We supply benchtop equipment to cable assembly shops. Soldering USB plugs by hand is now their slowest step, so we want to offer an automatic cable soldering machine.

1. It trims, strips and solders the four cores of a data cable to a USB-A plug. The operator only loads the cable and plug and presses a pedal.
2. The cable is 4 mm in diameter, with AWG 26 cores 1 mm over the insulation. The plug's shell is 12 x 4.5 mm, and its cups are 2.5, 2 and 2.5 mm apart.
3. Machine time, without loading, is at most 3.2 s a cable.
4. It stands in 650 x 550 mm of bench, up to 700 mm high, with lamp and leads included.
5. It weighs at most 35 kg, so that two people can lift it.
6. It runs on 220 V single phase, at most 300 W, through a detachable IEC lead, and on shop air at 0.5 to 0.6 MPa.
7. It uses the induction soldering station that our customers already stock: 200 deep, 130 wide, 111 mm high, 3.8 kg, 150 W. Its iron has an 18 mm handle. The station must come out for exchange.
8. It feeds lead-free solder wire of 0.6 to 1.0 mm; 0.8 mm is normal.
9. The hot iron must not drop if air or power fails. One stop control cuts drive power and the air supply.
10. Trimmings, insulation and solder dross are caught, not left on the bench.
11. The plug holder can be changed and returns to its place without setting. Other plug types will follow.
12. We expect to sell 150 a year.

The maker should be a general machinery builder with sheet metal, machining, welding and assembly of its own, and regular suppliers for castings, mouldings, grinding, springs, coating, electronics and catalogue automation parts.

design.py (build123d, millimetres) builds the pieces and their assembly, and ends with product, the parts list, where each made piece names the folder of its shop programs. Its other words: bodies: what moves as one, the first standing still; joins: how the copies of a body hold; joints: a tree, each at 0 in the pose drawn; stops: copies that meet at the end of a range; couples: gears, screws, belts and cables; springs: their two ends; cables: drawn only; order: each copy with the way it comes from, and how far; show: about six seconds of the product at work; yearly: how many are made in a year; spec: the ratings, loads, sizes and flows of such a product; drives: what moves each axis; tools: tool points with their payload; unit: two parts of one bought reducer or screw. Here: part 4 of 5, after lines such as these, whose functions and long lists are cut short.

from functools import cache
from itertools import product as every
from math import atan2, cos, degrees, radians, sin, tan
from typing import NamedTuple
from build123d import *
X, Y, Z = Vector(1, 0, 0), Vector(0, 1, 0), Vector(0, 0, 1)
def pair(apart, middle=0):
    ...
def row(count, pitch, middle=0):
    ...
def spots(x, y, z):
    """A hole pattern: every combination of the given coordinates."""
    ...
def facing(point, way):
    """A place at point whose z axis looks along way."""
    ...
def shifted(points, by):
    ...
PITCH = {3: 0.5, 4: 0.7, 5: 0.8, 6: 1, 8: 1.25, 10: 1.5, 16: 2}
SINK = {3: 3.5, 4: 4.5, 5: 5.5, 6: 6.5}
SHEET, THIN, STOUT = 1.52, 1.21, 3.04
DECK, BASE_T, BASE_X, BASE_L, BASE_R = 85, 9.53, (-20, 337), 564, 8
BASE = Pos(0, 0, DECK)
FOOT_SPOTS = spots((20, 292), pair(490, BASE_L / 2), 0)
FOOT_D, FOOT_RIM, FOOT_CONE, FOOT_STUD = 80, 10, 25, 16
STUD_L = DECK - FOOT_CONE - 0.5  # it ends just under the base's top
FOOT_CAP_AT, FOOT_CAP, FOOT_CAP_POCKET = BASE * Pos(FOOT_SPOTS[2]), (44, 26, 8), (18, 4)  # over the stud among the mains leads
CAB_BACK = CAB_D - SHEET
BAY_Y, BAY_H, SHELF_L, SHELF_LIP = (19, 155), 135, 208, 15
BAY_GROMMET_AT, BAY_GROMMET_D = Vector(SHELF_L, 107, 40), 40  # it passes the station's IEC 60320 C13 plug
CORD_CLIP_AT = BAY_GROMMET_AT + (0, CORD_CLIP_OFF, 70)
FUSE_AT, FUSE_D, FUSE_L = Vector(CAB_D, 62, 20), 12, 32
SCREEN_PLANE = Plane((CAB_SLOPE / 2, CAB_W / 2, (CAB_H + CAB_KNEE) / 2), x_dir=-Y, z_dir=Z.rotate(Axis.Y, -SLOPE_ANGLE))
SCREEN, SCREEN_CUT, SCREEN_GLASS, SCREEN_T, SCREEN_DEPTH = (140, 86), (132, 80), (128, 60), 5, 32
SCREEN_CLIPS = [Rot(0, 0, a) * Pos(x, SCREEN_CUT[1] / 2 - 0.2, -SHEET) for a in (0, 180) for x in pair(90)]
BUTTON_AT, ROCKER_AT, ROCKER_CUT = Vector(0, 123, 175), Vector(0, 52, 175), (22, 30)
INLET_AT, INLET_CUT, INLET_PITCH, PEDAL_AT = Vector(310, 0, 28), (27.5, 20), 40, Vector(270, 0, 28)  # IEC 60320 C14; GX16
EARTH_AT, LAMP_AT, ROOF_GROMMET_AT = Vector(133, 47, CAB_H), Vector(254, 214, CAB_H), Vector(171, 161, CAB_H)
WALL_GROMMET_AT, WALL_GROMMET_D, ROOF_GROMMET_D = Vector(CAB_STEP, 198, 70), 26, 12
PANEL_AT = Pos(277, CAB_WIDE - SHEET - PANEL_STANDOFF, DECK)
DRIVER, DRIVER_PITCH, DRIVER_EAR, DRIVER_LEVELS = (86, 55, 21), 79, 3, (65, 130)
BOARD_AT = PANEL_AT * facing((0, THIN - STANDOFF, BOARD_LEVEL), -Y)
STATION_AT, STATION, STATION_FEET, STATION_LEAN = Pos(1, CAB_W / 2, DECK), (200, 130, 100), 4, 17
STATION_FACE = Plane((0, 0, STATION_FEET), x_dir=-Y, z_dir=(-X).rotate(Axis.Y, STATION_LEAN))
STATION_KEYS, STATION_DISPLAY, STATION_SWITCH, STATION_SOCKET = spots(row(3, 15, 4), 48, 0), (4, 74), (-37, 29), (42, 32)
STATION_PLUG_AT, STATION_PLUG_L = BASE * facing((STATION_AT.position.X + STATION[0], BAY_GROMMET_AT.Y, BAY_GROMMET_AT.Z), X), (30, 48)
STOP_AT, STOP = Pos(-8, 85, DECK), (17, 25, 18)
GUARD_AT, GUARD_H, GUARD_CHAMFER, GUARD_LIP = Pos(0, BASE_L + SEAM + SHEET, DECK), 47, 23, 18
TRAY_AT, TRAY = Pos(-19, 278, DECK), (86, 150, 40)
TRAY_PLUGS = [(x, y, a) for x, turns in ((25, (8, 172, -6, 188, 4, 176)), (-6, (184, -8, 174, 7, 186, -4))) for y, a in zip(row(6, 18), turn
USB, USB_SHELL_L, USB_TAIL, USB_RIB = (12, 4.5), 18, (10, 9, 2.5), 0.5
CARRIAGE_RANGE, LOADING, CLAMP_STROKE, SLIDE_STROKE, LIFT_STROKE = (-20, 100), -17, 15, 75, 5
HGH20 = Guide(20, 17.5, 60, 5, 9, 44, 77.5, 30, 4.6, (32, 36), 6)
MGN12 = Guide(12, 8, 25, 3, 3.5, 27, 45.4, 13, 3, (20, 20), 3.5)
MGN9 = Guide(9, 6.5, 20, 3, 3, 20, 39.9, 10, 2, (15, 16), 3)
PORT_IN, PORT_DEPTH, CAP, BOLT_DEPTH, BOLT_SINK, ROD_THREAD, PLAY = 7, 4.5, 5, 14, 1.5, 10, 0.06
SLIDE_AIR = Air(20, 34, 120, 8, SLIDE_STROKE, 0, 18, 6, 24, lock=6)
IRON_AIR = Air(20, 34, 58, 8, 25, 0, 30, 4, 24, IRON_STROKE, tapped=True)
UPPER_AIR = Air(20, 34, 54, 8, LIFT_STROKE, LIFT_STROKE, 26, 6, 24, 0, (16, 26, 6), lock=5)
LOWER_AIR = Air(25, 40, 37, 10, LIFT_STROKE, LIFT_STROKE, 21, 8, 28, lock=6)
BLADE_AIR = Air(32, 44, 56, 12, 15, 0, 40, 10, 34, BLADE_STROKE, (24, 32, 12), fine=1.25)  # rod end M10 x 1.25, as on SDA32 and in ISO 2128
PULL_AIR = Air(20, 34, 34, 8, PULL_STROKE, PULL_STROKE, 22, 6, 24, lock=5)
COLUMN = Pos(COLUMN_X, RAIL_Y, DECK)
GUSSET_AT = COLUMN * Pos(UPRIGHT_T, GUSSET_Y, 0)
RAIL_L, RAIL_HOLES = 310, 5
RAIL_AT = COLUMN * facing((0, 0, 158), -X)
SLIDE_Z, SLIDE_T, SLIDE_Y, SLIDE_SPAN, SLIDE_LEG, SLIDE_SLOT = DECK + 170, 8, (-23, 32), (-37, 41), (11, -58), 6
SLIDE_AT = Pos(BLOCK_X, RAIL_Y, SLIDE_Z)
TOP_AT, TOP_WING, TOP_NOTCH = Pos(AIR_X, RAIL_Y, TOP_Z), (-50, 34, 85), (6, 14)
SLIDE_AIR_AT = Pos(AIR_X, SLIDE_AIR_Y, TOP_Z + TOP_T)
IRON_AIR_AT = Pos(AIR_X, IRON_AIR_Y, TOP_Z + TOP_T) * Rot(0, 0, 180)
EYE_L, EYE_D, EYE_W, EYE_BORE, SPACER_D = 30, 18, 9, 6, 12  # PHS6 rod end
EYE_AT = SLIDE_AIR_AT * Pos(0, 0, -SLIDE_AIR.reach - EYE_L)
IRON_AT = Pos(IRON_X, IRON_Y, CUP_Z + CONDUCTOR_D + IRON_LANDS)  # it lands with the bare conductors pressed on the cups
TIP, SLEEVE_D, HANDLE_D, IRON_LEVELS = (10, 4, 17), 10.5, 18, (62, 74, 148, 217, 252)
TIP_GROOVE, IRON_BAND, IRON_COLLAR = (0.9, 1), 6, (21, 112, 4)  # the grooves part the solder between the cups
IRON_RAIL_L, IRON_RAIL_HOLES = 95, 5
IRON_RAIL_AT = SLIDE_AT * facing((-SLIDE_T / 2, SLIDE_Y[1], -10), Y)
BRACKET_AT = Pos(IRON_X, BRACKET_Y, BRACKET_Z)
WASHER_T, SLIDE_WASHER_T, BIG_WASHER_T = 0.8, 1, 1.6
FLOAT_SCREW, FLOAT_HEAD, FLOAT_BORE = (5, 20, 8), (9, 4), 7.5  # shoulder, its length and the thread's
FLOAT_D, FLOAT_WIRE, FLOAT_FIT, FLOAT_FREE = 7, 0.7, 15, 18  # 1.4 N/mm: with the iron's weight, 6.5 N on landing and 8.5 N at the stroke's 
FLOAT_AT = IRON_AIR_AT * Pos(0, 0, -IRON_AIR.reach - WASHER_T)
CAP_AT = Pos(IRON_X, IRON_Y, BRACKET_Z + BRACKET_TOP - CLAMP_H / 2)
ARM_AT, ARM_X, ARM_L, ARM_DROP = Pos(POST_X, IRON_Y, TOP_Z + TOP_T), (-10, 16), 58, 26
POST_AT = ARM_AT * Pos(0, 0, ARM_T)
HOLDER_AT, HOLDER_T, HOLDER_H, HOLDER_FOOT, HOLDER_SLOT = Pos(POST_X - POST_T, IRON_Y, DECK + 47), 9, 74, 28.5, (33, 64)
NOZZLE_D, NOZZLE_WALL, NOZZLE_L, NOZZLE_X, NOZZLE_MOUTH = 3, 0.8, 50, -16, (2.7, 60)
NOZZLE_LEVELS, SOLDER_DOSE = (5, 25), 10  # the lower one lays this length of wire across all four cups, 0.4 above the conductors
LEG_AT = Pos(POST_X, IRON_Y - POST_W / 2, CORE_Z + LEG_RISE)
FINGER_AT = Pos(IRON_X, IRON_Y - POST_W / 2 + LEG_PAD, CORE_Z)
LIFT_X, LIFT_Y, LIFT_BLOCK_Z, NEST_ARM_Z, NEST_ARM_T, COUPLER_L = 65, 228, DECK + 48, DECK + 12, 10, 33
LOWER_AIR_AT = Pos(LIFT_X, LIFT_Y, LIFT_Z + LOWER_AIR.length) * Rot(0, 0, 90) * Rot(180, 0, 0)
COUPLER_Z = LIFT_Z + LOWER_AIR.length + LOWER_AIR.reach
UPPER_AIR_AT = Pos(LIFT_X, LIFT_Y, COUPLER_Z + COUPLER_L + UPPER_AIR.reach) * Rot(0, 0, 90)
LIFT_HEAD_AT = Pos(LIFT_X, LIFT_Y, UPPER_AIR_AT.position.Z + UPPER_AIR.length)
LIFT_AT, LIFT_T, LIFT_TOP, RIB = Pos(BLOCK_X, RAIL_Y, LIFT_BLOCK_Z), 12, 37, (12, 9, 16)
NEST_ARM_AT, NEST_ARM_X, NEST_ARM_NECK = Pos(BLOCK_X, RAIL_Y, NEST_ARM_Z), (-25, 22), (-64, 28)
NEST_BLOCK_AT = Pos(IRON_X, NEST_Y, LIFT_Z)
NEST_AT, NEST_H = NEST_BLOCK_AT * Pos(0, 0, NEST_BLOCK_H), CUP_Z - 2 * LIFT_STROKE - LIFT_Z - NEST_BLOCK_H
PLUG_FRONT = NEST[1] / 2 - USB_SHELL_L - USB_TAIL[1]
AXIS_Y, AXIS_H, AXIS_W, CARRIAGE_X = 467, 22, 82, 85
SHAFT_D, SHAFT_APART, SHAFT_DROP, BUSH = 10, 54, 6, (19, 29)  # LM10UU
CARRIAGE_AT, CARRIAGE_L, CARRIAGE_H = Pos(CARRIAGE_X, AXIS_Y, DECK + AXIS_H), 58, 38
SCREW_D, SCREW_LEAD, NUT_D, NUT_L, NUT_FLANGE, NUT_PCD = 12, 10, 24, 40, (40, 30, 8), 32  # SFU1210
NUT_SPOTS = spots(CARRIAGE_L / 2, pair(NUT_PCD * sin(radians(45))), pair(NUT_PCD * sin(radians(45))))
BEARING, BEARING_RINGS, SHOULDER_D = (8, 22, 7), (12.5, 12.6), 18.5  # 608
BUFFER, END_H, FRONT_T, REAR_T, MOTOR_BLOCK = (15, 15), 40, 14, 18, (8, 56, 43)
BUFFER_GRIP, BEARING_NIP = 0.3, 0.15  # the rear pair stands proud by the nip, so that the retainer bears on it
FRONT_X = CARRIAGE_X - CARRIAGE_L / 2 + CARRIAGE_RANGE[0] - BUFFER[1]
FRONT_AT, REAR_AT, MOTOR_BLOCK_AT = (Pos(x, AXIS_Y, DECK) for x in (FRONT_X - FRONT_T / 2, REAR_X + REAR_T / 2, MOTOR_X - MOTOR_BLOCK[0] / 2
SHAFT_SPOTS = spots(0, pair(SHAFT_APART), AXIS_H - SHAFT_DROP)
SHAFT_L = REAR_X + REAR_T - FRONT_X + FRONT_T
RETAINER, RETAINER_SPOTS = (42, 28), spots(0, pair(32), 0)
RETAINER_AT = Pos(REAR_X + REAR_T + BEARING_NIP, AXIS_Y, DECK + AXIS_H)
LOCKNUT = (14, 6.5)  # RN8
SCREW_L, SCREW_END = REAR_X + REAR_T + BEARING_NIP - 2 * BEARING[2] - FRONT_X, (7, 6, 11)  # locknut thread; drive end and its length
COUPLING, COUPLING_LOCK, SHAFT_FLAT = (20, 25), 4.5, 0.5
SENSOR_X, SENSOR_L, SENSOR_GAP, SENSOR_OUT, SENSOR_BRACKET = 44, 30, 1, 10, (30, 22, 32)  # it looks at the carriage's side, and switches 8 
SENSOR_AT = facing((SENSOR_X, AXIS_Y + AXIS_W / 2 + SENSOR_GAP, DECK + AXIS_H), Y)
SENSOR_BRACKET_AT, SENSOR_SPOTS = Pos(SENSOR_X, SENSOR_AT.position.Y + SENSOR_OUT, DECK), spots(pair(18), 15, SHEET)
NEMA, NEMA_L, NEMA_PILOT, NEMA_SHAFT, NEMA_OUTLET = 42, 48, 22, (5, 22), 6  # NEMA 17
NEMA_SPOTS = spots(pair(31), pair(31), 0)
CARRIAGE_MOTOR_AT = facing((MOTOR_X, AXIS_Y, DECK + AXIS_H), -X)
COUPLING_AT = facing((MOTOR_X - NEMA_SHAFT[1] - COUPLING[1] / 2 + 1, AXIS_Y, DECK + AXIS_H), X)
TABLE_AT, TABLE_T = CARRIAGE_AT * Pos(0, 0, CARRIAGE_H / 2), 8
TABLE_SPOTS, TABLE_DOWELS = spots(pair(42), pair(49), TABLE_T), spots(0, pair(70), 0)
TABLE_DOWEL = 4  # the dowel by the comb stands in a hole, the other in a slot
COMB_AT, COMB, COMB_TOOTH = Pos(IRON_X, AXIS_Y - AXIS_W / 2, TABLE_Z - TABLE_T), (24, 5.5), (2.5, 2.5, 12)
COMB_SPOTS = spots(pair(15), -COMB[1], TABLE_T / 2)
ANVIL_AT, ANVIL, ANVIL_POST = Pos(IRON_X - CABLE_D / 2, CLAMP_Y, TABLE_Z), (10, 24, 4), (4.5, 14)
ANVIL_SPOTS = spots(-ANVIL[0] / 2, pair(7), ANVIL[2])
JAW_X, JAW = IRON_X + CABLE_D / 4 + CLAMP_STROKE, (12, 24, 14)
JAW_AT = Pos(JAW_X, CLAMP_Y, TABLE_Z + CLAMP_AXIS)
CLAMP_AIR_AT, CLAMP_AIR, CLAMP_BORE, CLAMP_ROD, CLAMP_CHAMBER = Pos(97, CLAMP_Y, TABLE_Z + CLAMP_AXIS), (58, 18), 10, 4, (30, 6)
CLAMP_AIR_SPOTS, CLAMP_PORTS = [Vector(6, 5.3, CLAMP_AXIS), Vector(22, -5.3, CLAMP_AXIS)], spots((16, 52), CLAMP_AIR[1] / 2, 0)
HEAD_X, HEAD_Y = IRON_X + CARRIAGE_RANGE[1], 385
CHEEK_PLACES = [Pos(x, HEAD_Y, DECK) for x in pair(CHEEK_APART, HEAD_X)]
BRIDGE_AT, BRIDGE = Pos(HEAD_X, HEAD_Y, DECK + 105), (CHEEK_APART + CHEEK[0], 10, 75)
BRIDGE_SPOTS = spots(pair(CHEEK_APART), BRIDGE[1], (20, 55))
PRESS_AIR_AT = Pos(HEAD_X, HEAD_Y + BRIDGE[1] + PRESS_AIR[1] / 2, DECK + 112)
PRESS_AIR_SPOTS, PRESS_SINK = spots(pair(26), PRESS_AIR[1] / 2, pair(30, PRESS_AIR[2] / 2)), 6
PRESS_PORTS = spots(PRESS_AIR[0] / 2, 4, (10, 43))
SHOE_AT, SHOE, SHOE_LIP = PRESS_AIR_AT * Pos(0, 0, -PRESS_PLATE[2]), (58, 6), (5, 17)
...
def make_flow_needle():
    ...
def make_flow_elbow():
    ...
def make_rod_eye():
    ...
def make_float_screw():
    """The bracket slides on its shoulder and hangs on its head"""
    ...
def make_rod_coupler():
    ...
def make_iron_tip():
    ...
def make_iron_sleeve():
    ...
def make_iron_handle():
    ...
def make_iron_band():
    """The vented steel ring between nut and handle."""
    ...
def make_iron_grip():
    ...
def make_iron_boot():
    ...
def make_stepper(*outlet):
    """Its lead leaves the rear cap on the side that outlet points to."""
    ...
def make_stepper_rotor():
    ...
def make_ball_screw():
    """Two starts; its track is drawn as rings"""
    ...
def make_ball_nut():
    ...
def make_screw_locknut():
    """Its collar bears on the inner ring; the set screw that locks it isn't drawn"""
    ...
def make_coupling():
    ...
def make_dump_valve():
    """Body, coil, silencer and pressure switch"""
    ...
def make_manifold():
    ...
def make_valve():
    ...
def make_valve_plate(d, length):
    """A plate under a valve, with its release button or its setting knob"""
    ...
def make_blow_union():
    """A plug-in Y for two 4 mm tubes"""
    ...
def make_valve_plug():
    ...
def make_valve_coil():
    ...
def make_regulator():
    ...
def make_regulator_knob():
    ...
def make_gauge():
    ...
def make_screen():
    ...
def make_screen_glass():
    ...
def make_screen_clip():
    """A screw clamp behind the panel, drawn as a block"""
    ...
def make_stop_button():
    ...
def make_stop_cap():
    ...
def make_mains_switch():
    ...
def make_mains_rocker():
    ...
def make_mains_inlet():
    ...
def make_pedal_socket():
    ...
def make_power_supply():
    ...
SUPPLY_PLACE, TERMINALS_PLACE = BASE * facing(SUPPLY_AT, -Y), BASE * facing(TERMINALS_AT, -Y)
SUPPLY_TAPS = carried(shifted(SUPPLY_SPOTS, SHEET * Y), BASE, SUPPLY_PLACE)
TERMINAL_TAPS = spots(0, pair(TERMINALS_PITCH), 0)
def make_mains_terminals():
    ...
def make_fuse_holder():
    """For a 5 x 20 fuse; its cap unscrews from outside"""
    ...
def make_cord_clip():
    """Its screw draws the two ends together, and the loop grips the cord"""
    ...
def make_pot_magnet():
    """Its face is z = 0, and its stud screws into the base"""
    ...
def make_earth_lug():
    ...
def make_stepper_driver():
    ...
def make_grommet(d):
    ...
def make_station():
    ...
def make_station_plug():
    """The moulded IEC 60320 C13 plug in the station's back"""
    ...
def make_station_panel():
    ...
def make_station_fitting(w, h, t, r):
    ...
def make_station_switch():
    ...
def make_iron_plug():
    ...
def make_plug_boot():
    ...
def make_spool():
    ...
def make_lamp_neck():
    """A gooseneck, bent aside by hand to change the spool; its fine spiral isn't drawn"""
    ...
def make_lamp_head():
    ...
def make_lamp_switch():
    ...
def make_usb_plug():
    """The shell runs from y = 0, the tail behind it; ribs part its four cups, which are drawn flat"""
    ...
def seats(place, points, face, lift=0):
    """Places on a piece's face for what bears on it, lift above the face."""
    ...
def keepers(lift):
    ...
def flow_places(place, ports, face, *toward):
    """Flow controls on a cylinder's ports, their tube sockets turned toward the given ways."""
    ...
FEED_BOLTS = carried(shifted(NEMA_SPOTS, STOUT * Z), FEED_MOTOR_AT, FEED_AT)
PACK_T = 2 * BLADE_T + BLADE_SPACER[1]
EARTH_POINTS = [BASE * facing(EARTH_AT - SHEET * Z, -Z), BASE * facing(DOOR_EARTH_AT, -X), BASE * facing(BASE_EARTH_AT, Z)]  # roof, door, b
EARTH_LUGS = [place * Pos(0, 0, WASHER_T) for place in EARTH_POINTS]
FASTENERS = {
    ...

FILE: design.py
    "Retainer screw": ("ISO4762 M3x8", seats(RETAINER_AT, RETAINER_SPOTS, X, SHEET)),
    "Carriage motor screw": ("ISO4762 M3x12", seats(CARRIAGE_MOTOR_AT, NEMA_SPOTS, Z, MOTOR_BLOCK[0])),
    "Ball nut screw": ("ISO4762 M4x16", seats(CARRIAGE_AT, NUT_SPOTS, X, NUT_FLANGE[2])),
    "Bushing washer": ("ISO7089 M4", keepers(0)),
    "Bushing screw": ("ISO7380 M4x6", keepers(WASHER_T)),
    "Carriage dowel": (f"ISO2338 {TABLE_DOWEL}x12", seats(TABLE_AT, TABLE_DOWELS, Z, -7)),
    "Carriage plate screw": ("ISO4762 M5x10", seats(TABLE_AT, TABLE_SPOTS, Z, -SINK[5])),
    "Comb screw": ("ISO4762 M3x8", seats(COMB_AT, COMB_SPOTS, -Y, -SINK[3])),
    "Cable stop screw": ("ISO4762 M3x10", seats(ANVIL_AT, ANVIL_SPOTS, Z)),
    "Clamp cylinder screw": ("ISO4762 M3x16", seats(CLAMP_AIR_AT, CLAMP_AIR_SPOTS, Z, -4)),
    "Jaw nut": ("ISO4032 M4", seats(JAW_AT, [Vector()], X, JAW[0])),
    "Bridge screw": ("ISO4762 M4x12", seats(BRIDGE_AT, BRIDGE_SPOTS, Y, -SINK[4])),
    "Press cylinder screw": ("ISO4762 M4x35", seats(PRESS_AIR_AT, PRESS_AIR_SPOTS, Y, -PRESS_SINK)),
    "Shoe screw": ("ISO4762 M4x12", seats(SHOE_AT, SHOE_SPOTS, -Z)),
    "Presser screw": ("ISO7380 M3x8", seats(PRESSER_AT, PRESSER_SPOTS, Y)),
    "Pull rail screw": ("ISO4762 M3x10", seats(PULL_RAIL_AT, MGN12.rail_spots(MINI_RAIL_HOLES), Z, MGN12.seat)),
    "Blade rail screw": ("ISO4762 M3x10", seats(BLADE_RAIL_AT, MGN12.rail_spots(MINI_RAIL_HOLES), Z, MGN12.seat)),
    "Bed screw": ("ISO4762 M3x16", seats(BED_AT, MGN12.block_spots(BED_T), Z, -BED_SINK)),
    "Blade wall screw": ("ISO4762 M5x20", seats(WALL_AT, WALL_SPOTS, -Y, -SINK[5])),
    "Blade roof screw": ("ISO4762 M5x14", seats(WALL_AT, WALL_TOP_SPOTS, Z, ROOF_T - SINK[5])),
    "Blade cylinder screw": ("ISO4762 M6x20", seats(BLADE_AIR_AT, BLADE_AIR.bolt_spots(), -Z, ROOF_T)),
    "Ram screw": ("ISO4762 M3x10", seats(RAM_AT, RAM_SPOTS, Y)),
    "Upper blade screw": ("ISO7380 M4x20", seats(Pos(), UPPER_PACK_SPOTS, Y, PACK_T)),
    "Lower blade screw": ("ISO7380 M4x20", seats(Pos(), LOWER_PACK_SPOTS, Y, PACK_T)),
    "Pull cylinder screw": ("ISO4762 M5x16", seats(PULL_AIR_AT, PULL_AIR.bolt_spots(), -Z, PULL_BRACKET[1] - SINK[5])),
    "Jet block screw": ("ISO4762 M4x40", seats(JET_AT, [JET_L * Y], Y, -SINK[4])),
    "Jet set screw": ("ISO4026 M3x4", seats(JET_AT, [JET_AXIS], Y, NOZZLE_D / 2 + 4)),
    "Hanger screw": ("ISO4762 M4x8", seats(HANGER_AT, HANGER_SPOTS, -X, SHEET)),
    "Dross box screw": ("ISO4762 M4x6", seats(DROSS_AT, DROSS_SPOTS, Z, SHEET)),
    "Dross lock screw": ("ISO4762 M4x8", seats(DROSS_AT, [DROSS_LOCK], Y, 8 - (DROSS_SIDE - DROSS_SPIGOT[0] + PLAY) / 2)),
    "Feed motor screw": ("ISO7380 M3x8", seats(FEED_AT, FEED_BOLTS, Y, SHEET)),
    "Lever pivot": (f"STANDOFF M4x{PIVOT_L}", seats(FEED_AT, [PIVOT], Y)),
    "Pivot washer": ("ISO7089 M4", seats(FEED_AT, [PIVOT], Y, PIVOT_L)),
    "Pivot screw": ("ISO7380 M4x8", seats(FEED_AT, [PIVOT], Y, PIVOT_L + WASHER_T)),
    "Thumb clinch nut": ("CLINCH M5", seats(FEED_AT, [Vector(SPRING_X, WIRE_Y, FRAME_Z[1])], -Z, SHEET)),
    "Release pin": (f"ISO2338 {PIN_D}x{PIN_L}", seats(FEED_AT, [Vector(LEVER_NOSE[0][0], WIRE_Y, PIN_Z)], -X, -PIN_IN)),
    "Wheel set screw": ("ISO4026 M3x4", seats(FEED_AT, [WHEEL_LOCK * Y], X, NEMA_SHAFT[0] / 2 - SHAFT_FLAT + 4)),
    "Thumb locknut": ("ISO4035 M5", seats(FEED_AT, [Vector(SPRING_X, WIRE_Y, FRAME_Z[1])], Z)),
    "Inlet guide nut": ("ISO4035 M6", seats(FEED_AT, [Vector(FRAME_X[1], WIRE_Y, WIRE_Z)], X)),
    "Outlet guide nut": ("ISO4035 M6", seats(FEED_AT, [Vector(FRAME_X[0], WIRE_Y, WIRE_Z)], -X)),
    "Spool washer": ("ISO7089 M6", seats(AXLE_AT, [AXLE_L * Z], Z)),
    "Spool screw": ("ISO4762 M6x10", seats(AXLE_AT, [AXLE_L * Z], Z, BIG_WASHER_T)),
}


def fasteners(name):
    standard, places = FASTENERS[name]
    shape = make_standard(standard)
    return [place * shape for place in places]


FLOWS = {
    "slide": flow_places(SLIDE_AIR_AT, SLIDE_AIR.ports(), -X, (0, 0.6, 1), -Z),
    "iron": flow_places(IRON_AIR_AT, IRON_AIR.ports(), -X, (0, -1, 1), (0, -1, 1)),
    "upper lift": flow_places(UPPER_AIR_AT, UPPER_AIR.ports(), -X, X, X),
    "lower lift": flow_places(LOWER_AIR_AT, LOWER_AIR.ports(), -X, X, X),
    "clamp": flow_places(CLAMP_AIR_AT, CLAMP_PORTS, Y, (0.4, 0, 1), Z),
    "press": flow_places(PRESS_AIR_AT, PRESS_PORTS, X, (0, -1, 0.5), (0, -1, 1)),
    "blades": flow_places(BLADE_AIR_AT, BLADE_AIR.ports(), -X, X, X),
    "pull": flow_places(PULL_AIR_AT, PULL_AIR.ports(), -X, -X, -X),
}
FLOW_PLACES = [place for places in FLOWS.values() for place in places]
FEET = [Pos(p) for p in FOOT_SPOTS]
BUSHES = [CARRIAGE_AT * facing((side * CARRIAGE_L / 2, y, -SHAFT_DROP), -side * X) for side in (-1, 1) for y in pair(SHAFT_APART)]
BUFFERS = seats(FRONT_AT, SHAFT_SPOTS, X, FRONT_T / 2) + seats(REAR_AT, SHAFT_SPOTS, -X, REAR_T / 2)
SCREW_AT = facing((FRONT_X, AXIS_Y, DECK + AXIS_H), X)
BEARINGS = [SCREW_AT * Pos(0, 0, z) for z in (-BEARING[2], SCREW_L, SCREW_L + BEARING[2])]
VALVE_SEATS = [MANIFOLD_AT * Pos(x, 0, MANIFOLD[2]) for x in row(VALVES, VALVE_PITCH)]
VALVE_PLACES = [seat * Pos(0, 0, VALVE_PLATE if k + 1 in (*CHECKED_VALVES, VALVES) else 0) for k, seat in enumerate(VALVE_SEATS)]
UNION_AT = VALVE_PLACES[-1] * Pos(0, VALVE_PORTS[1 - LIVE_PORT], VALVE[2] + FITTING[1])
UPPER_BLADES = [Plane((HEAD_X, y, z), x_dir=X, z_dir=-Y).location for y, z in ((TRIM_Y, UPPER_EDGE - TRIM_OVERLAP), (STRIP_Y, UPPER_EDGE))]
LOWER_BLADES = [Plane((HEAD_X, y + BLADE_PLAY, LOWER_EDGE), x_dir=X, z_dir=Y).location for y in (TRIM_Y, STRIP_Y)]
BLADE_SPACERS = seats(Pos(), UPPER_PACK_SPOTS + LOWER_PACK_SPOTS, Y, BLADE_T)
BLADE_DOWELS = seats(Pos(), UPPER_PACK_SPOTS + shifted(LOWER_PACK_SPOTS, -BLADE_SHIM * Y), Y, -BLADE_DOWEL_IN)
SCREEN_AT, PANEL_FACE = BASE * SCREEN_PLANE.location, STATION_AT * STATION_FACE.location
BUTTON_PLACE, PEDAL_PLACE, INLET_PLACE = BASE * facing(BUTTON_AT, -X), BASE * facing(PEDAL_AT, -Y), BASE * facing(INLET_AT, -Y)
DRIVER_PLACES = seats(PANEL_AT, spots(0, 0, DRIVER_LEVELS), -Y)
ROCKER_PLACE = BASE * Plane(ROCKER_AT, x_dir=-Y, z_dir=-X).location
LAMP_HEAD_AT = BASE * Pos(LAMP_AT) * facing(NECK_PATH[-1], -LAMP_AIM)
LAMP_SWITCH_AT = LAMP_HEAD_AT * facing((6 - LAMP_D / 2, 0, -LAMP_SWITCH), -X)
FUSE_PLACE, CORD_CLIP_PLACE = BASE * facing(FUSE_AT, X), BASE * facing(CORD_CLIP_AT, X)
SPOOL_AT = AXLE_AT * Pos(0, 0, AXLE_COLLAR[1])
GUIDE_PLACES = FEED_AT * facing((FRAME_X[1] - SHEET, WIRE_Y, WIRE_Z), -X), FEED_AT * facing((FRAME_X[0] + SHEET, WIRE_Y, WIRE_Z), X)
NOZZLE_PLACES = seats(HOLDER_AT, spots(NOZZLE_X, 0, NOZZLE_LEVELS), X) + seats(JET_AT, [JET_AXIS], -X, JET_TIP - NOZZLE_L)  # solder, tip cleaning, scrap
TRAY_PLACES = [TRAY_AT * Pos(x, y, SHEET) * Rot(0, 0, 90 + a) * Pos(0, -(USB_SHELL_L + USB_TAIL[1]) / 2, 0) for x, y, a in TRAY_PLUGS]
PANEL_NUT = make_nut(16, 19, 3)


def reed_place(air, place):
    """A reed switch in the groove on the place's +x side, by the piston's upper end."""
    return place * Pos(air.side / 2 - REED_GROOVE / 2, 0, air.length - REED)


REEDS = {"Slide": reed_place(SLIDE_AIR, SLIDE_AIR_AT) * Pos(0, 0, -SLIDE_STROKE), "Iron": reed_place(IRON_AIR, IRON_AIR_AT * Rot(0, 0, 90)),
         "Blade": reed_place(BLADE_AIR, BLADE_AIR_AT * Rot(0, 0, -90))}

if __name__ == "__main__":
    assembly = Compound(children=[
        BASE * make_base_plate(),  # Base plate-1
        *[place * make_levelling_foot() for place in FEET],  # Levelling foot
        *[place * Pos(0, 0, FOOT_CONE) * make_foot_stud() for place in FEET],  # Foot stud
        GUARD_AT * make_guard(),  # Guard-1
        FOOT_CAP_AT * make_foot_cap(),  # Foot cap-1
        TRAY_AT * make_tray(),  # Tray-1
        BASE * make_hood(),  # Hood-1
        BASE * make_end_wall(),  # End wall-1
        BASE * make_inner_wall(),  # Inner wall-1
        BASE * Pos(0, 0, BAY_H) * make_bay_shelf(),  # Bay shelf-1
        BASE * Pos(CAB_BACK, 0, 0) * make_door(),  # Door-1
        PANEL_AT * make_component_plate(),  # Component plate-1
        BOARD_AT * make_interface_board(),  # Interface board-1
        *[place * make_stepper_driver() for place in DRIVER_PLACES],  # Stepper driver
        SUPPLY_PLACE * make_power_supply(),  # Power supply-1
        TERMINALS_PLACE * make_mains_terminals(),  # Mains terminals-1
        INLET_PLACE * make_mains_inlet(),  # Mains inlet-1
        FUSE_PLACE * make_fuse_holder(),  # Fuse holder-1
        FUSE_PLACE * facing(-SHEET * Z, -Z) * make_nut(FUSE_D, 15, 3),  # Fuse nut-1
        CORD_CLIP_PLACE * make_cord_clip(),  # Cord clip-1
        *[place * make_ring(4.3, 8, WASHER_T) for place in EARTH_POINTS],  # Toothed lock washer
        *[place * make_earth_lug() for place in EARTH_LUGS],  # Earth lug
        PEDAL_PLACE * make_pedal_socket(),  # Pedal socket-1
        PEDAL_PLACE * facing(-SHEET * Z, -Z) * PANEL_NUT,  # Socket nut-1
        ROCKER_PLACE * make_mains_switch(),  # Mains switch-1
        ROCKER_PLACE * make_mains_rocker(),  # Mains rocker-1
        BUTTON_PLACE * make_stop_button(),  # Stop button-1
        BUTTON_PLACE * make_stop_cap(),  # Stop cap-1
        BUTTON_PLACE * facing(-SHEET * Z, -Z) * PANEL_NUT,  # Button nut-1
        SCREEN_AT * make_screen(),  # Touch screen-1
        SCREEN_AT * Pos(0, 0, SCREEN_T) * make_screen_glass(),  # Screen glass-1
        *[SCREEN_AT * place * make_screen_clip() for place in SCREEN_CLIPS],  # Screen clip
        BASE * Pos(ROOF_GROMMET_AT) * make_grommet(ROOF_GROMMET_D),  # Roof grommet-1
        BASE * facing(BAY_GROMMET_AT, X) * make_grommet(BAY_GROMMET_D),  # Bay grommet-1
        BASE * facing(WALL_GROMMET_AT, -X) * make_grommet(WALL_GROMMET_D),  # Wall grommet-1
        STATION_AT * make_station(),  # Soldering station-1
        STATION_PLUG_AT * make_station_plug(),  # Station plug-1
        PANEL_FACE * make_station_panel(),  # Station panel-1
        *[PANEL_FACE * Pos(p) * make_station_fitting(12, 7, 3, 3) for p in STATION_KEYS],  # Station key
        PANEL_FACE * Pos(STATION_DISPLAY) * make_station_fitting(24, 11, 0.6, 1),  # Station display-1
        PANEL_FACE * Pos(STATION_SWITCH) * make_station_switch(),  # Station switch-1
        PANEL_FACE * Pos(STATION_SOCKET) * make_iron_plug(),  # Iron plug-1
        PANEL_FACE * Pos(STATION_SOCKET) * make_plug_boot(),  # Plug boot-1
        STOP_AT * make_station_stop(),  # Station stop-1
        BASE * Pos(LAMP_AT) * make_lamp_neck(),  # Lamp neck-1
        BASE * facing(LAMP_AT - SHEET * Z, -Z) * make_nut(10, 14, 3),  # Lamp nut-1
        LAMP_HEAD_AT * make_lamp_head(),  # Lamp head-1
        LAMP_SWITCH_AT * make_lamp_switch(),  # Lamp switch-1
        LAMP_SWITCH_AT * make_ring(10, 14, 6.5),  # Lamp bezel-1
        REGULATOR_AT * make_regulator(),  # Regulator-1
        REGULATOR_AT * make_regulator_knob(),  # Regulator knob-1
        REGULATOR_AT * facing(GAUGE[1] * Y, Y) * make_gauge(),  # Gauge-1
        MANIFOLD_AT * make_manifold(),  # Manifold-1
        *[place * make_valve() for place in VALVE_PLACES],  # Valve
        *[place * make_valve_coil() for place in VALVE_PLACES],  # Valve coil
        VALVE_PLACES[-1] * Pos(0, VALVE_PORTS[LIVE_PORT], VALVE[2] + FITTING[1]) * make_valve_plug(),  # Valve plug-1
        *[VALVE_SEATS[number - 1] * make_valve_plate(5, 6) for number in CHECKED_VALVES],  # Check plate
        VALVE_SEATS[-1] * make_valve_plate(10, 28),  # Blow regulator-1
        UNION_AT * make_blow_union(),  # Blow union-1
        DUMP_AT * make_dump_valve(),  # Dump valve-1
        *[place * make_flow_needle() for place in FLOW_PLACES],  # Flow needle
        *[place * make_flow_elbow() for place in FLOW_PLACES],  # Flow elbow
        COLUMN * make_upright(),  # Upright-1
        GUSSET_AT * make_gusset(),  # Gusset-1
        RAIL_AT * make_rail(HGH20, RAIL_L, RAIL_HOLES),  # Column rail-1
        *[COLUMN * facing((0, 0, z - DECK), -X) * make_ball_block(HGH20, WIPER) for z in (SLIDE_Z, LIFT_BLOCK_Z)],  # Column block
        *[COLUMN * facing((0, 0, end - DECK), -X) * make_block_wiper() for z in (SLIDE_Z, LIFT_BLOCK_Z) for end in pair(HGH20.block_l - WIPER, z)],  # Block wiper
        SLIDE_AT * make_slide_plate(),  # Slide plate-1

        TOP_AT * make_top_plate(),  # Top plate-1
        SLIDE_AIR_AT * make_barrel(SLIDE_AIR),  # Slide cylinder-1
        SLIDE_AIR_AT * make_piston_rod(SLIDE_AIR),  # Slide rod-1
        REEDS["Slide"] * make_reed_switch(),  # Slide reed switch-1
        EYE_AT * make_rod_eye(),  # Rod eye-1
        EYE_AT * facing(EYE_W / 2 * X, X) * make_eye_spacer(),  # Eye spacer-1
        IRON_AIR_AT * make_barrel(IRON_AIR),  # Iron cylinder-1
        IRON_AIR_AT * make_piston_rod(IRON_AIR),  # Iron rod-1
        REEDS["Iron"] * make_reed_switch(),  # Iron reed switch-1
        IRON_RAIL_AT * make_rail(MGN9, IRON_RAIL_L, IRON_RAIL_HOLES),  # Iron rail-1
        BRACKET_AT * facing(-MGN9.height * Y, Y) * make_ball_block(MGN9),  # Iron block-1
        BRACKET_AT * make_iron_bracket(),  # Iron bracket-1
        FLOAT_AT * make_float_screw(),  # Float screw-1
        FLOAT_AT * Pos(0, 0, -FLOAT_FIT) * make_float_spring(),  # Float spring-1
        CAP_AT * make_iron_cap(),  # Iron cap-1
        IRON_AT * make_iron_tip(),  # Iron tip-1
        IRON_AT * make_iron_sleeve(),  # Iron sleeve-1
        IRON_AT * make_iron_handle(),  # Iron handle-1
        IRON_AT * Pos(0, 0, IRON_LEVELS[1] - IRON_BAND) * make_iron_band(),  # Iron band-1
        IRON_AT * make_iron_grip(),  # Iron grip-1
        IRON_AT * make_iron_boot(),  # Iron boot-1
        ARM_AT * make_nozzle_arm(),  # Nozzle arm-1
        POST_AT * make_nozzle_post(),  # Nozzle post-1
        HOLDER_AT * make_nozzle_holder(),  # Nozzle holder-1
        *[place * make_nozzle() for place in NOZZLE_PLACES],  # Nozzle
        LEG_AT * make_comb_leg(),  # Comb leg-1
        FINGER_AT * make_comb_arm(),  # Comb arm-1
        LIFT_HEAD_AT * make_lift_head(),  # Lift head-1
        UPPER_AIR_AT * make_barrel(UPPER_AIR),  # Upper lift cylinder-1
        UPPER_AIR_AT * make_piston_rod(UPPER_AIR),  # Upper lift rod-1
        Pos(LIFT_X, LIFT_Y, COUPLER_Z) * make_rod_coupler(),  # Rod coupler-1
        LOWER_AIR_AT * make_barrel(LOWER_AIR),  # Lower lift cylinder-1
        LOWER_AIR_AT * make_piston_rod(LOWER_AIR),  # Lower lift rod-1
        LIFT_AT * make_lift_bracket(),  # Lift bracket-1
        NEST_ARM_AT * make_nest_arm(),  # Nest arm-1
        NEST_BLOCK_AT * make_nest_block(),  # Nest block-1
        NEST_AT * make_plug_nest(),  # Plug nest-1
        NEST_AT * Pos(0, PLUG_FRONT, NEST_H - USB_TAIL[2]) * make_usb_plug(),  # USB plug-1
        *[place * make_usb_plug() for place in TRAY_PLACES],  # USB plug
        FRONT_AT * make_front_block(),  # Front block-1
        REAR_AT * make_bearing_block(),  # Bearing block-1
        RETAINER_AT * make_bearing_retainer(),  # Bearing retainer-1
        MOTOR_BLOCK_AT * make_motor_block(),  # Motor block-1
        *[place * make_dowel(SHAFT_D, SHAFT_L) for place in seats(FRONT_AT, SHAFT_SPOTS, X, -FRONT_T / 2)],  # Guide shaft
        *[place * make_ring(SHAFT_D + PLAY, *BUSH) for place in BUSHES],  # Ball bushing
        *[place * make_ring(SHAFT_D - BUFFER_GRIP, *BUFFER) for place in BUFFERS],  # Buffer
        *[place * make_ring(BEARING[0], BEARING_RINGS[0], BEARING[2]) for place in BEARINGS],  # Bearing inner ring
        *[place * make_ring(BEARING_RINGS[1], *BEARING[1:]) for place in BEARINGS],  # Bearing outer ring
        SCREW_AT * make_ball_screw(),  # Ball screw-1
        RETAINER_AT * facing((0, 0, 0), X) * make_screw_locknut(),  # Screw locknut-1
        CARRIAGE_AT * make_ball_nut(),  # Ball nut-1
        COUPLING_AT * make_coupling(),  # Coupling-1
        CARRIAGE_MOTOR_AT * make_stepper(-1, 0, 0),  # Carriage motor-1
        CARRIAGE_MOTOR_AT * make_stepper_rotor(),  # Carriage rotor-1
        SENSOR_BRACKET_AT * make_sensor_bracket(),  # Sensor bracket-1
        SENSOR_AT * make_dowel(8, SENSOR_L),  # Home sensor-1
        CARRIAGE_AT * make_carriage_block(),  # Carriage block-1
        TABLE_AT * make_carriage_plate(),  # Carriage plate-1
        COMB_AT * make_core_comb(),  # Core comb-1
        ANVIL_AT * make_cable_stop(),  # Cable stop-1
        JAW_AT * make_cable_jaw(),  # Cable jaw-1
        CLAMP_AIR_AT * make_clamp_barrel(),  # Clamp cylinder-1
        CLAMP_AIR_AT * make_clamp_rod(),  # Clamp rod-1
        *[place * make_head_cheek() for place in CHEEK_PLACES],  # Head cheek
        BRIDGE_AT * make_head_bridge(),  # Head bridge-1
        PRESS_AIR_AT * make_press_barrel(),  # Press cylinder-1
        PRESS_AIR_AT * make_press_rod(),  # Press rod-1
        SHOE_AT * make_press_shoe(),  # Press shoe-1
        PRESSER_AT * make_core_presser(),  # Core presser-1
        PULL_RAIL_AT * make_rail(MGN12, MINI_RAIL_L, MINI_RAIL_HOLES),  # Pull rail-1
        BED_AT * Pos(0, 0, -MGN12.height) * make_ball_block(MGN12),  # Pull block-1
        BED_AT * make_blade_bed(),  # Blade bed-1
        WALL_AT * make_blade_wall(),  # Blade wall-1
        ROOF_AT * make_blade_roof(),  # Blade roof-1
        BLADE_RAIL_AT * make_rail(MGN12, MINI_RAIL_L, MINI_RAIL_HOLES),  # Blade rail-1
        RAM_AT * facing(-MGN12.height * Y, Y) * make_ball_block(MGN12),  # Blade block-1
        RAM_AT * make_blade_ram(),  # Blade ram-1
        UPPER_BLADES[0] * make_trim_blade(),  # Trim blade-1
        *[place * make_blade() for place in UPPER_BLADES[1:] + LOWER_BLADES],  # Blade
        *[place * make_ring(*BLADE_DOWEL) for place in BLADE_DOWELS],  # Blade dowel
        *[place * make_blade_spacer() for place in BLADE_SPACERS],  # Blade spacer
        *[place * make_ring(6.1, 12, BLADE_SHIM) for place in seats(Pos(), LOWER_PACK_SPOTS, -Y)],  # Blade shim
        BLADE_AIR_AT * make_barrel(BLADE_AIR),  # Blade cylinder-1
        BLADE_AIR_AT * make_piston_rod(BLADE_AIR),  # Blade rod-1
        REEDS["Blade"] * make_reed_switch(),  # Blade reed switch-1
        PULL_BRACKET_AT * make_pull_bracket(),  # Pull bracket-1
        PULL_AIR_AT * make_barrel(PULL_AIR),  # Pull cylinder-1
        PULL_AIR_AT * make_piston_rod(PULL_AIR),  # Pull rod-1
        JET_AT * make_jet_block(),  # Jet block-1
        BIN_AT * make_scrap_bin(),  # Scrap bin-1
        DISH_AT * make_solder_dish(),  # Solder dish-1
        *[place * make_pot_magnet() for place in seats(BIN_AT, POT_SPOTS, Z) + seats(DISH_AT, DISH_SPOTS, Z)],  # Bin magnet
        HANGER_AT * make_dross_hanger(),  # Dross hanger-1
        DROSS_AT * make_dross_box(),  # Dross box-1
        DROSS_AT * make_dross_cup(),  # Dross cup-1
        DROSS_AT * facing((DROSS_SPIGOT[1] - DROSS_FLOOR) * X, -X) * make_dowel(DROSS_BORE + 0.05, WOOL_L),  # Dross wool-1
        STAND_AT * make_feeder_stand(),  # Feeder stand-1
        AXLE_AT * make_spool_axle(),  # Spool axle-1
        SPOOL_AT * make_spool(),  # Spool-1
        SPOOL_AT * Pos(0, 0, SPOOL_FLANGE) * make_ring(SPOOL_CORE, SPOOL_WOUND, SPOOL_W - 2 * SPOOL_FLANGE),  # Solder coil-1
        FEED_MOTOR_AT * make_stepper(0, 1, 0),  # Feed motor-1
        FEED_MOTOR_AT * make_stepper_rotor(),  # Feed rotor-1
        FEED_AT * make_feed_frame(),  # Feed frame-1
        FEED_AT * facing(WHEEL_Y[0] * Y, Y) * make_feed_wheel(),  # Feed wheel-1
        FEED_AT * make_feed_lever(),  # Feed lever-1
        FEED_AT * facing((0, LEVER_Y[1], PINCH_Z), Y) * make_wheel_pin(),  # Wheel pin-1
        FEED_AT * facing((0, WIRE_Y, PINCH_Z), Y) * make_pinch_wheel(),  # Pinch wheel-1
        FEED_AT * Pos(SPRING_X, WIRE_Y, SPRING_Z) * make_feed_spring(),  # Feed spring-1
        FEED_AT * Pos(SPRING_X, WIRE_Y, SPRING_Z + SPRING_FIT) * make_thumb_screw(),  # Thumb screw-1
        GUIDE_PLACES[0] * make_inlet_guide(),  # Inlet guide-1
        GUIDE_PLACES[1] * make_outlet_guide(),  # Outlet guide-1
        *fasteners("Foot nut"),  # Foot nut
        *fasteners("Cabinet screw"),  # Cabinet screw
        *fasteners("Column screw"),  # Column screw
        *fasteners("End block screw"),  # End block screw
        *fasteners("Motor block screw"),  # Motor block screw
        *fasteners("Cheek screw"),  # Cheek screw
        *fasteners("Pull bracket screw"),  # Pull bracket screw
        *fasteners("Manifold screw"),  # Manifold screw
        *fasteners("Guard screw"),  # Guard screw
        *fasteners("Tray screw"),  # Tray screw
        *fasteners("Station stop screw"),  # Station stop screw
        *fasteners("Foot cap screw"),  # Foot cap screw
        *fasteners("Dump valve screw"),  # Dump valve screw
        *fasteners("Datum pin"),  # Datum pin
        *fasteners("Bay clinch nut"),  # Bay clinch nut
        *fasteners("Cord clip screw"),  # Cord clip screw
        *fasteners("Floor clinch nut"),  # Floor clinch nut
        *fasteners("Door clinch nut"),  # Door clinch nut
        *fasteners("Wall clinch nut"),  # Wall clinch nut
        *fasteners("Roof clinch nut"),  # Roof clinch nut
        *fasteners("Door screw"),  # Door screw
        *fasteners("Regulator screw"),  # Regulator screw
        *fasteners("Stand screw"),  # Stand screw
        *fasteners("Earth screw"),  # Earth screw
        *fasteners("Base earth screw"),  # Base earth screw
        *fasteners("Earth nut"),  # Earth nut
        *fasteners("Supply screw"),  # Supply screw
        *fasteners("Terminal washer"),  # Terminal washer
        *fasteners("Terminal screw"),  # Terminal screw
        *fasteners("Inlet screw"),  # Inlet screw
        *fasteners("Inlet nut"),  # Inlet nut
        *fasteners("Plate standoff"),  # Plate standoff
        *fasteners("Component plate screw"),  # Component plate screw
        *fasteners("Driver clinch nut"),  # Driver clinch nut
        *fasteners("Driver screw"),  # Driver screw
        *fasteners("Board standoff"),  # Board standoff
        *fasteners("Board screw"),  # Board screw
        *fasteners("Column dowel"),  # Column dowel
        *fasteners("Gusset screw"),  # Gusset screw
        *fasteners("Rail screw"),  # Rail screw
        *fasteners("Lift head screw"),  # Lift head screw
        *fasteners("Upper lift screw"),  # Upper lift screw
        *fasteners("Upper lift nut"),  # Upper lift nut
        *fasteners("Lower lift nut"),  # Lower lift nut
        *fasteners("Slide rod nut"),  # Slide rod nut
        *fasteners("Pull rod nut"),  # Pull rod nut
        *fasteners("Lower lift screw"),  # Lower lift screw
        *fasteners("Lift bracket screw"),  # Lift bracket screw
        *fasteners("Nest arm screw"),  # Nest arm screw
        *fasteners("Nest arm dowel"),  # Nest arm dowel
        *fasteners("Nest block screw"),  # Nest block screw
        *fasteners("Nest dowel"),  # Nest dowel
        *fasteners("Nest screw"),  # Nest screw
        *fasteners("Nest magnet"),  # Nest magnet
        *fasteners("Eye screw"),  # Eye screw
        *fasteners("Slide washer"),  # Slide washer
        *fasteners("Slide screw"),  # Slide screw
        *fasteners("Top plate screw"),  # Top plate screw
        *fasteners("Slide cylinder screw"),  # Slide cylinder screw
        *fasteners("Iron cylinder screw"),  # Iron cylinder screw
        *fasteners("Float washer"),  # Float washer
        *fasteners("Iron rail screw"),  # Iron rail screw
        *fasteners("Iron bracket screw"),  # Iron bracket screw
        *fasteners("Iron cap screw"),  # Iron cap screw
        *fasteners("Nozzle arm screw"),  # Nozzle arm screw
        *fasteners("Post screw"),  # Post screw
        *fasteners("Holder washer"),  # Holder washer
        *fasteners("Holder screw"),  # Holder screw
        *fasteners("Nozzle set screw"),  # Nozzle set screw
        *fasteners("Comb leg screw"),  # Comb leg screw
        *fasteners("Comb arm screw"),  # Comb arm screw
        *fasteners("Shaft set screw"),  # Shaft set screw
        *fasteners("Sensor nut"),  # Sensor nut
        *fasteners("Sensor bracket screw"),  # Sensor bracket screw
        *fasteners("Coupling set screw"),  # Coupling set screw
        *fasteners("Retainer screw"),  # Retainer screw
        *fasteners("Carriage motor screw"),  # Carriage motor screw
        *fasteners("Ball nut screw"),  # Ball nut screw
        *fasteners("Bushing washer"),  # Bushing washer
        *fasteners("Bushing screw"),  # Bushing screw
        *fasteners("Carriage dowel"),  # Carriage dowel
        *fasteners("Carriage plate screw"),  # Carriage plate screw
        *fasteners("Comb screw"),  # Comb screw
        *fasteners("Cable stop screw"),  # Cable stop screw
        *fasteners("Clamp cylinder screw"),  # Clamp cylinder screw
        *fasteners("Jaw nut"),  # Jaw nut
        *fasteners("Bridge screw"),  # Bridge screw
        *fasteners("Press cylinder screw"),  # Press cylinder screw
        *fasteners("Shoe screw"),  # Shoe screw
        *fasteners("Presser screw"),  # Presser screw
        *fasteners("Pull rail screw"),  # Pull rail screw
        *fasteners("Blade rail screw"),  # Blade rail screw
        *fasteners("Bed screw"),  # Bed screw
        *fasteners("Blade wall screw"),  # Blade wall screw
        *fasteners("Blade roof screw"),  # Blade roof screw
        *fasteners("Blade cylinder screw"),  # Blade cylinder screw
        *fasteners("Ram screw"),  # Ram screw
        *fasteners("Upper blade screw"),  # Upper blade screw
        *fasteners("Lower blade screw"),  # Lower blade screw
        *fasteners("Pull cylinder screw"),  # Pull cylinder screw
        *fasteners("Jet block screw"),  # Jet block screw
        *fasteners("Jet set screw"),  # Jet set screw
        *fasteners("Hanger screw"),  # Hanger screw
        *fasteners("Dross box screw"),  # Dross box screw
        *fasteners("Dross lock screw"),  # Dross lock screw
        *fasteners("Feed motor screw"),  # Feed motor screw
        *fasteners("Lever pivot"),  # Lever pivot
        *fasteners("Pivot washer"),  # Pivot washer
        *fasteners("Pivot screw"),  # Pivot screw
        *fasteners("Thumb clinch nut"),  # Thumb clinch nut
        *fasteners("Release pin"),  # Release pin
        *fasteners("Wheel set screw"),  # Wheel set screw
        *fasteners("Thumb locknut"),  # Thumb locknut
        *fasteners("Inlet guide nut"),  # Inlet guide nut
        *fasteners("Outlet guide nut"),  # Outlet guide nut
        *fasteners("Spool washer"),  # Spool washer
        *fasteners("Spool screw"),  # Spool screw
    ])


# ======== The product

COUNTS = {"Levelling foot": len(FEET), "Foot stud": len(FEET), "Stepper driver": len(DRIVER_LEVELS), "Screen clip": len(SCREEN_CLIPS), "Station key": len(STATION_KEYS),
          "Valve": VALVES, "Valve coil": VALVES, "Nozzle": len(NOZZLE_PLACES), "Guide shaft": len(SHAFT_SPOTS), "Ball bushing": len(BUSHES), "Head cheek": len(CHEEK_PLACES),
          "Blade shim": len(LOWER_PACK_SPOTS), "Check plate": len(CHECKED_VALVES), "Bin magnet": len(POT_SPOTS + DISH_SPOTS),
          **{name: len(places) for name, (_, places) in FASTENERS.items()}}


def copies(*names):
    """Every copy of these pieces; a name with a number stands for itself."""
    return [copy for name in names for copy in ([name] if name[-1].isdigit() else [f"{name}-{k + 1}" for k in range(COUNTS.get(name, 1))])]


def flow_controls(axis):
    first = 2 * list(FLOWS).index(axis)
    return [f"Flow {part}-{first + k}" for k in (1, 2) for part in ("needle", "elbow")]


def made(material, finish, *names, **more):
    return {name: {"folder": name.lower().replace(" ", "_"), "material": material, "finish": finish, **more} for name in names}


def unit(catalogue, *parts):
    """A bought unit; each part is (name, finish, material, grams, threads)."""
    return {name: {"bought": catalogue, "finish": finish, "material": material, "grams": grams, **({"threads": threads} if threads else {})}
            for name, finish, material, grams, *threads in parts}


def thread(m, points, way, length, male=False, pitch=None):
    return [{"male": male, "d": m, "pitch": pitch or PITCH[m], "from": list(p), "to": list(p + way * length)} for p in points]


def cylinder(name, air, more="", reed=False):
    catalogue = f"compact air cylinder, bore {air.bore}, stroke {air.stroke}, magnetic piston{more}"
    holes = [*thread(air.bolt, air.bolt_spots(BOLT_SINK), Z, BOLT_DEPTH - BOLT_SINK), *thread(air.bolt, air.bolt_spots(air.length - BOLT_SINK), -Z, BOLT_DEPTH - BOLT_SINK),
             *thread(5, air.ports(), X, PORT_DEPTH)]
    return unit(catalogue, (f"{name} cylinder", ALU, "aluminium 6063-T6", round(1.7e-3 * air.side ** 2 * air.length), *holes),
                (f"{name} rod", "chrome", "steel C45", round(6e-3 * air.rod ** 2 * (air.length + air.reach) + (0 if air.nut_gap is None else 4e-3 * air.nut[0] ** 2 * air.nut[1])),
                 *thread(air.thread, [(air.lock - air.reach) * Z], Z if air.tapped else -Z, air.lock + ROD_THREAD, male=not air.tapped, pitch=air.fine)),
                *[(f"{name} reed switch", BLACK, "ABS", 0.5)] * reed)


def linear_guide(name, catalogue, guide, rail_grams, block_grams):
    return unit(catalogue, (f"{name} rail", "steel", "bearing steel 100Cr6", rail_grams),
                (f"{name} block", "steel", "bearing steel 100Cr6", block_grams, *thread(guide.screw, guide.block_spots(guide.height), -Z, guide.tap)))


def stepper(name, amps):
    return unit(f"stepper motor NEMA 17 x {NEMA_L}, 0.5 N m, {amps} A", (f"{name} motor", "black paint", "electrical steel M400-50A", 270, *thread(3, NEMA_SPOTS, -Z, 5)),
                (f"{name} rotor", "steel", "steel C45", 90))


PAINT, ALU, DARK, BLACK, RED, NICKEL = "#c6cec9 paint", "aluminium", "#1d1d20 paint", "black plastic", "#c42a24 plastic", "nickel"
BLACK_SCREWS = ("Slide screw", "Slide washer", "Rail screw", "Eye screw", "Stand screw", "Inlet screw", "Gusset screw", "Lift bracket screw", "Carriage plate screw", "Hanger screw",
                "Dross box screw", "Dross lock screw", "Presser screw", "Iron cap screw", "Spool screw", "Nest screw")
PIECES = {
    **made("aluminium 6061-T6", PAINT, "Base plate", threads=thread(FOOT_STUD, FOOT_SPOTS, -Z, BASE_T)),
    **made("steel DC01", PAINT, "Guard", "Tray", "Hood", "End wall", "Inner wall", "Bay shelf", "Door", "Dross hanger", "Scrap bin"),
    **made("mild steel S235", PAINT, "Feeder stand", "Spool axle"),
    **made("galvanised steel DX51D", "zinc steel", "Component plate", "Bearing retainer", "Sensor bracket", "Solder dish"),
    **made("FR4", "green", "Interface board"),
    **made("aluminium 6061-T6", ALU, "Station stop", "Upright", "Gusset", "Top plate", "Eye spacer", "Iron bracket", "Iron cap", "Nozzle arm", "Nozzle post", "Nozzle holder",
           "Comb leg", "Lift head", "Lift bracket", "Nest arm", "Nest block", "Carriage block", "Carriage plate", "Head cheek", "Head bridge", "Press shoe", "Blade bed",
           "Blade wall", "Blade roof", "Pull bracket", "Dross box", "Dross cup", "Front block", "Jet block", "Foot cap"),
    **made("aluminium 6061-T6", "black anodised aluminium", "Bearing block", "Motor block"),
    **made("steel C45", "zinc steel", "Slide plate"),
    **made("steel C45", NICKEL, "Core comb", "Cable stop", "Core presser", "Blade ram", "Blade spacer", "Feed lever", "Pinch wheel", "Wheel pin"),
    **made("tool steel O1", "steel", "Blade", "Trim blade"),
    **made("stainless steel 304", "stainless steel", "Nozzle"),
    **made("stainless steel 420", "stainless steel", "Comb arm"),
    **made("steel DC01", NICKEL, "Feed frame"),
    **made("spring steel", "steel", "Feed spring", "Float spring"),
    **made("phenolic laminate", "#3a3632 plastic", "Plug nest"),
    **made("acetal (POM)", "white plastic", "Cable jaw", threads=thread(CLAMP_ROD, [Vector()], X, JAW[0])),
    **made("brass C360", NICKEL, "Inlet guide", threads=thread(6, [-INLET_GUIDE[1] * Z], Z, 8, male=True)),
    **made("brass C360", "brass", "Feed wheel"),
    **made("brass C360", NICKEL, "Outlet guide", threads=thread(6, [-9 * Z], Z, 8, male=True)),
    **made("brass C360", NICKEL, "Thumb screw", threads=thread(5, [Vector()], Z, THUMB_THREAD - 2, male=True)),
    **{name: {"bought": standard, "finish": "blackened steel" if name in BLACK_SCREWS else "zinc steel"} for name, (standard, _) in FASTENERS.items()},
    "Bearing inner ring": {"bought": "BEARING 608"},
    "Bearing outer ring": {"bought": "BEARING 608"},
    "USB plug": {"bought": "USB-A solder plug", "finish": NICKEL, "material": "steel DC01", "grams": 2, "prop": True},
    **unit("levelling foot 80, M16", ("Levelling foot", BLACK, "PA6-GF30", 90),
           ("Foot stud", "zinc steel", "mild steel S235", 100, *thread(FOOT_STUD, [12 * Z], Z, STUD_L - 12, male=True))),
    **unit("microstepping driver 24 V 2.2 A", ("Stepper driver", DARK, "aluminium 6063-T6", 90)),
    **unit("switching power supply 110/220 V to 24 V 150 W", ("Power supply", ALU, "aluminium 5052-H32", 600, *thread(3, SUPPLY_TAPS, -Z, 6))),
    **unit("push-in terminal blocks 250 V on a rail, two clamps each: 3 earth, 2 bridged neutral, 2 bridged live", ("Mains terminals", "grey plastic", "PA6 V0", 70, *thread(4, TERMINAL_TAPS, -Z, 8))),
    **unit("IEC C14 inlet 250 V 10 A", ("Mains inlet", BLACK, "PA6 V0", 12)),
    **unit("panel fuse holder 5 x 20, 250 V, with 5 A slow fuse", ("Fuse holder", BLACK, "PA6 V0", 7, *thread(FUSE_D, [Vector()], -Z, 12, male=True, pitch=1)),
           ("Fuse nut", BLACK, "PA6 V0", 1, *thread(FUSE_D, [Vector()], Z, 3, pitch=1))),
    **unit("cord clamp, P-clip 6", ("Cord clip", BLACK, "PA6 V0", 1)),
    **unit("GX16 socket, 2 pins, for the pedal", ("Pedal socket", NICKEL, "zinc", 10, *thread(16, [Vector()], -Z, 10, male=True, pitch=1)),
           ("Socket nut", NICKEL, "brass C360", 2, *thread(16, [Vector()], Z, 3, pitch=1))),
    **unit("lit rocker switch KCD4, 2 poles, 250 V 16 A", ("Mains switch", BLACK, "PA6 V0", 14), ("Mains rocker", RED, "PC V0", 3)),
    **unit("latching stop button 16 mm, two break contacts, 24 V 3 A", ("Stop button", BLACK, "PA6 V0", 14, *thread(16, [Vector()], -Z, 12, male=True, pitch=1)),
           ("Stop cap", "#9c1f2c plastic", "PC V0", 3), ("Button nut", BLACK, "PA6 V0", 1, *thread(16, [Vector()], Z, 3, pitch=1))),
    **unit("4.3 inch touch screen with PLC, 12 in, 16 out, 24 V 6 W", ("Touch screen", "#bdbfba plastic", "ABS V0", 280), ("Screen glass", "#6f727b plastic", "glass", 20),
           ("Screen clip", "zinc steel", "steel DC01", 4)),
    **unit("toothed lock washer DIN 6798 A4.3", ("Toothed lock washer", "zinc steel", "spring steel", 0.2)),
    **unit("crimp ring terminal M4", ("Earth lug", "tin", "copper", 1)),
    **unit("shim washer DIN 988, 6 x 12 x 0.2", ("Blade shim", "steel", "spring steel", 0.13)),
    **unit("hollow dowel 6 x 4.2 x 12", ("Blade dowel", "steel", "steel C45", 1.4)),
    **unit("shoulder screw 5 x 20, M4", ("Float screw", "blackened steel", "alloy steel 42CrMo4", 6, *thread(IRON_AIR.thread, [Vector()], Z, FLOAT_SCREW[2], male=True))),
    **unit("pot magnet 16 with M4 stud, 50 N", ("Bin magnet", NICKEL, "mild steel S235", 7, *thread(4, [POT[1] * Z], Z, POT[2], male=True))),
    **unit("brass wool for cleaning soldering tips", ("Dross wool", "brass", "brass C260", 3)),
    **unit("precision locknut RN8, M8 x 1, with set screw", ("Screw locknut", "blackened steel", "steel C45", 5, *thread(8, [Vector()], Z, LOCKNUT[1], pitch=1))),
    **unit("rubber grommet 40", ("Bay grommet", "black rubber", "rubber NBR", 5)),
    **unit("rubber grommet 12", ("Roof grommet", "black rubber", "rubber NBR", 1)),
    **unit("rubber grommet 26", ("Wall grommet", "black rubber", "rubber NBR", 3)),
    **unit("induction soldering station 205H, 220 V 150 W, with thermostat and fuse", ("Soldering station", "#54565c plastic", "ABS V0", 3700),
           ("Station panel", "#b9b6ab plastic", "ABS V0", 25), ("Station key", "#2f8aa8 plastic", "silicone", 1), ("Station display", "#7d3340 plastic", "PC V0", 1),
           ("Station switch", BLACK, "PA6 V0", 5), ("Iron plug", NICKEL, "zinc", 25), ("Plug boot", "black rubber", "PVC", 2), ("Station plug", BLACK, "PVC", 25)),
    **unit("induction soldering iron 36 V 150 W with sensor and wide tip, grooved for four joints", ("Iron tip", "#9a9a96 paint", "copper", 6), ("Iron sleeve", "#b9ad8c paint", "stainless steel 304", 15),
           ("Iron handle", "#27272d plastic", "PPS-GF40", 45), ("Iron band", NICKEL, "stainless steel 304", 2),
           ("Iron grip", "#4c666e plastic", "PPS-GF40", 15), ("Iron boot", BLACK, "PVC", 4)),
    **unit("gooseneck LED lamp 24 V 3 W", ("Lamp neck", "chrome", "steel DC01", 170, *thread(10, [Vector()], -Z, 10, male=True, pitch=1)),
           ("Lamp nut", NICKEL, "brass C360", 2, *thread(10, [Vector()], Z, 3, pitch=1)), ("Lamp head", ALU, "aluminium 6063-T6", 55), ("Lamp switch", RED, "PC V0", 2),
           ("Lamp bezel", BLACK, "PA6 V0", 1)),

    **unit("filter regulator G1/4 with gauge and bracket, 0.9 MPa", ("Regulator", "#8d8a80 paint", "aluminium A380", 190), ("Regulator knob", BLACK, "acetal (POM)", 20),
           ("Gauge", "chrome", "steel DC01", 45)),
    **unit("soft-start dump valve 3/2, shut and venting without current, 24 V 3 W, with pressure switch", ("Dump valve", ALU, "aluminium A380", 190)),
    # Ordered with four pilot check plates that check only the live port's line, one regulator plate and its fittings
    **unit("valve island, 9 solenoid valves 5/2 with spring return, 24 V 1.5 W",
           ("Manifold", ALU, "aluminium 6063-T6", 300, *thread(4, MANIFOLD_SPOTS, Z, 9)),
           ("Valve", ALU, "aluminium A380", 35), ("Valve coil", BLACK, "PBT-GF30", 20), ("Valve plug", BLACK, "PBT-GF30", 0.5),
           ("Check plate", ALU, "aluminium A380", 22), ("Blow regulator", ALU, "aluminium A380", 30), ("Blow union", BLACK, "PBT-GF30", 4)),
    **unit("meter-out flow control M5 for 4 mm tube", ("Flow needle", NICKEL, "brass C360", 5, *thread(5, [Vector()], -Z, PORT_DEPTH - 1, male=True)),
           ("Flow elbow", BLACK, "PBT-GF30", 3)),
    **linear_guide("Column", f"linear guide HGH20CA, rail {RAIL_L}, two blocks", HGH20, 680, 290),
    **unit(f"linear guide HGH20CA, rail {RAIL_L}, two blocks", ("Block wiper", "#2c7a55 plastic", "acetal (POM)", 5)),
    **linear_guide("Iron", "linear guide MGN9H, rail 95", MGN9, 36, 26),
    **linear_guide("Pull", "linear guide MGN12H, rail 70", MGN12, 45, 54),
    **linear_guide("Blade", "linear guide MGN12H, rail 70", MGN12, 45, 54),
    **cylinder("Slide", SLIDE_AIR, ", reed switch", reed=True),
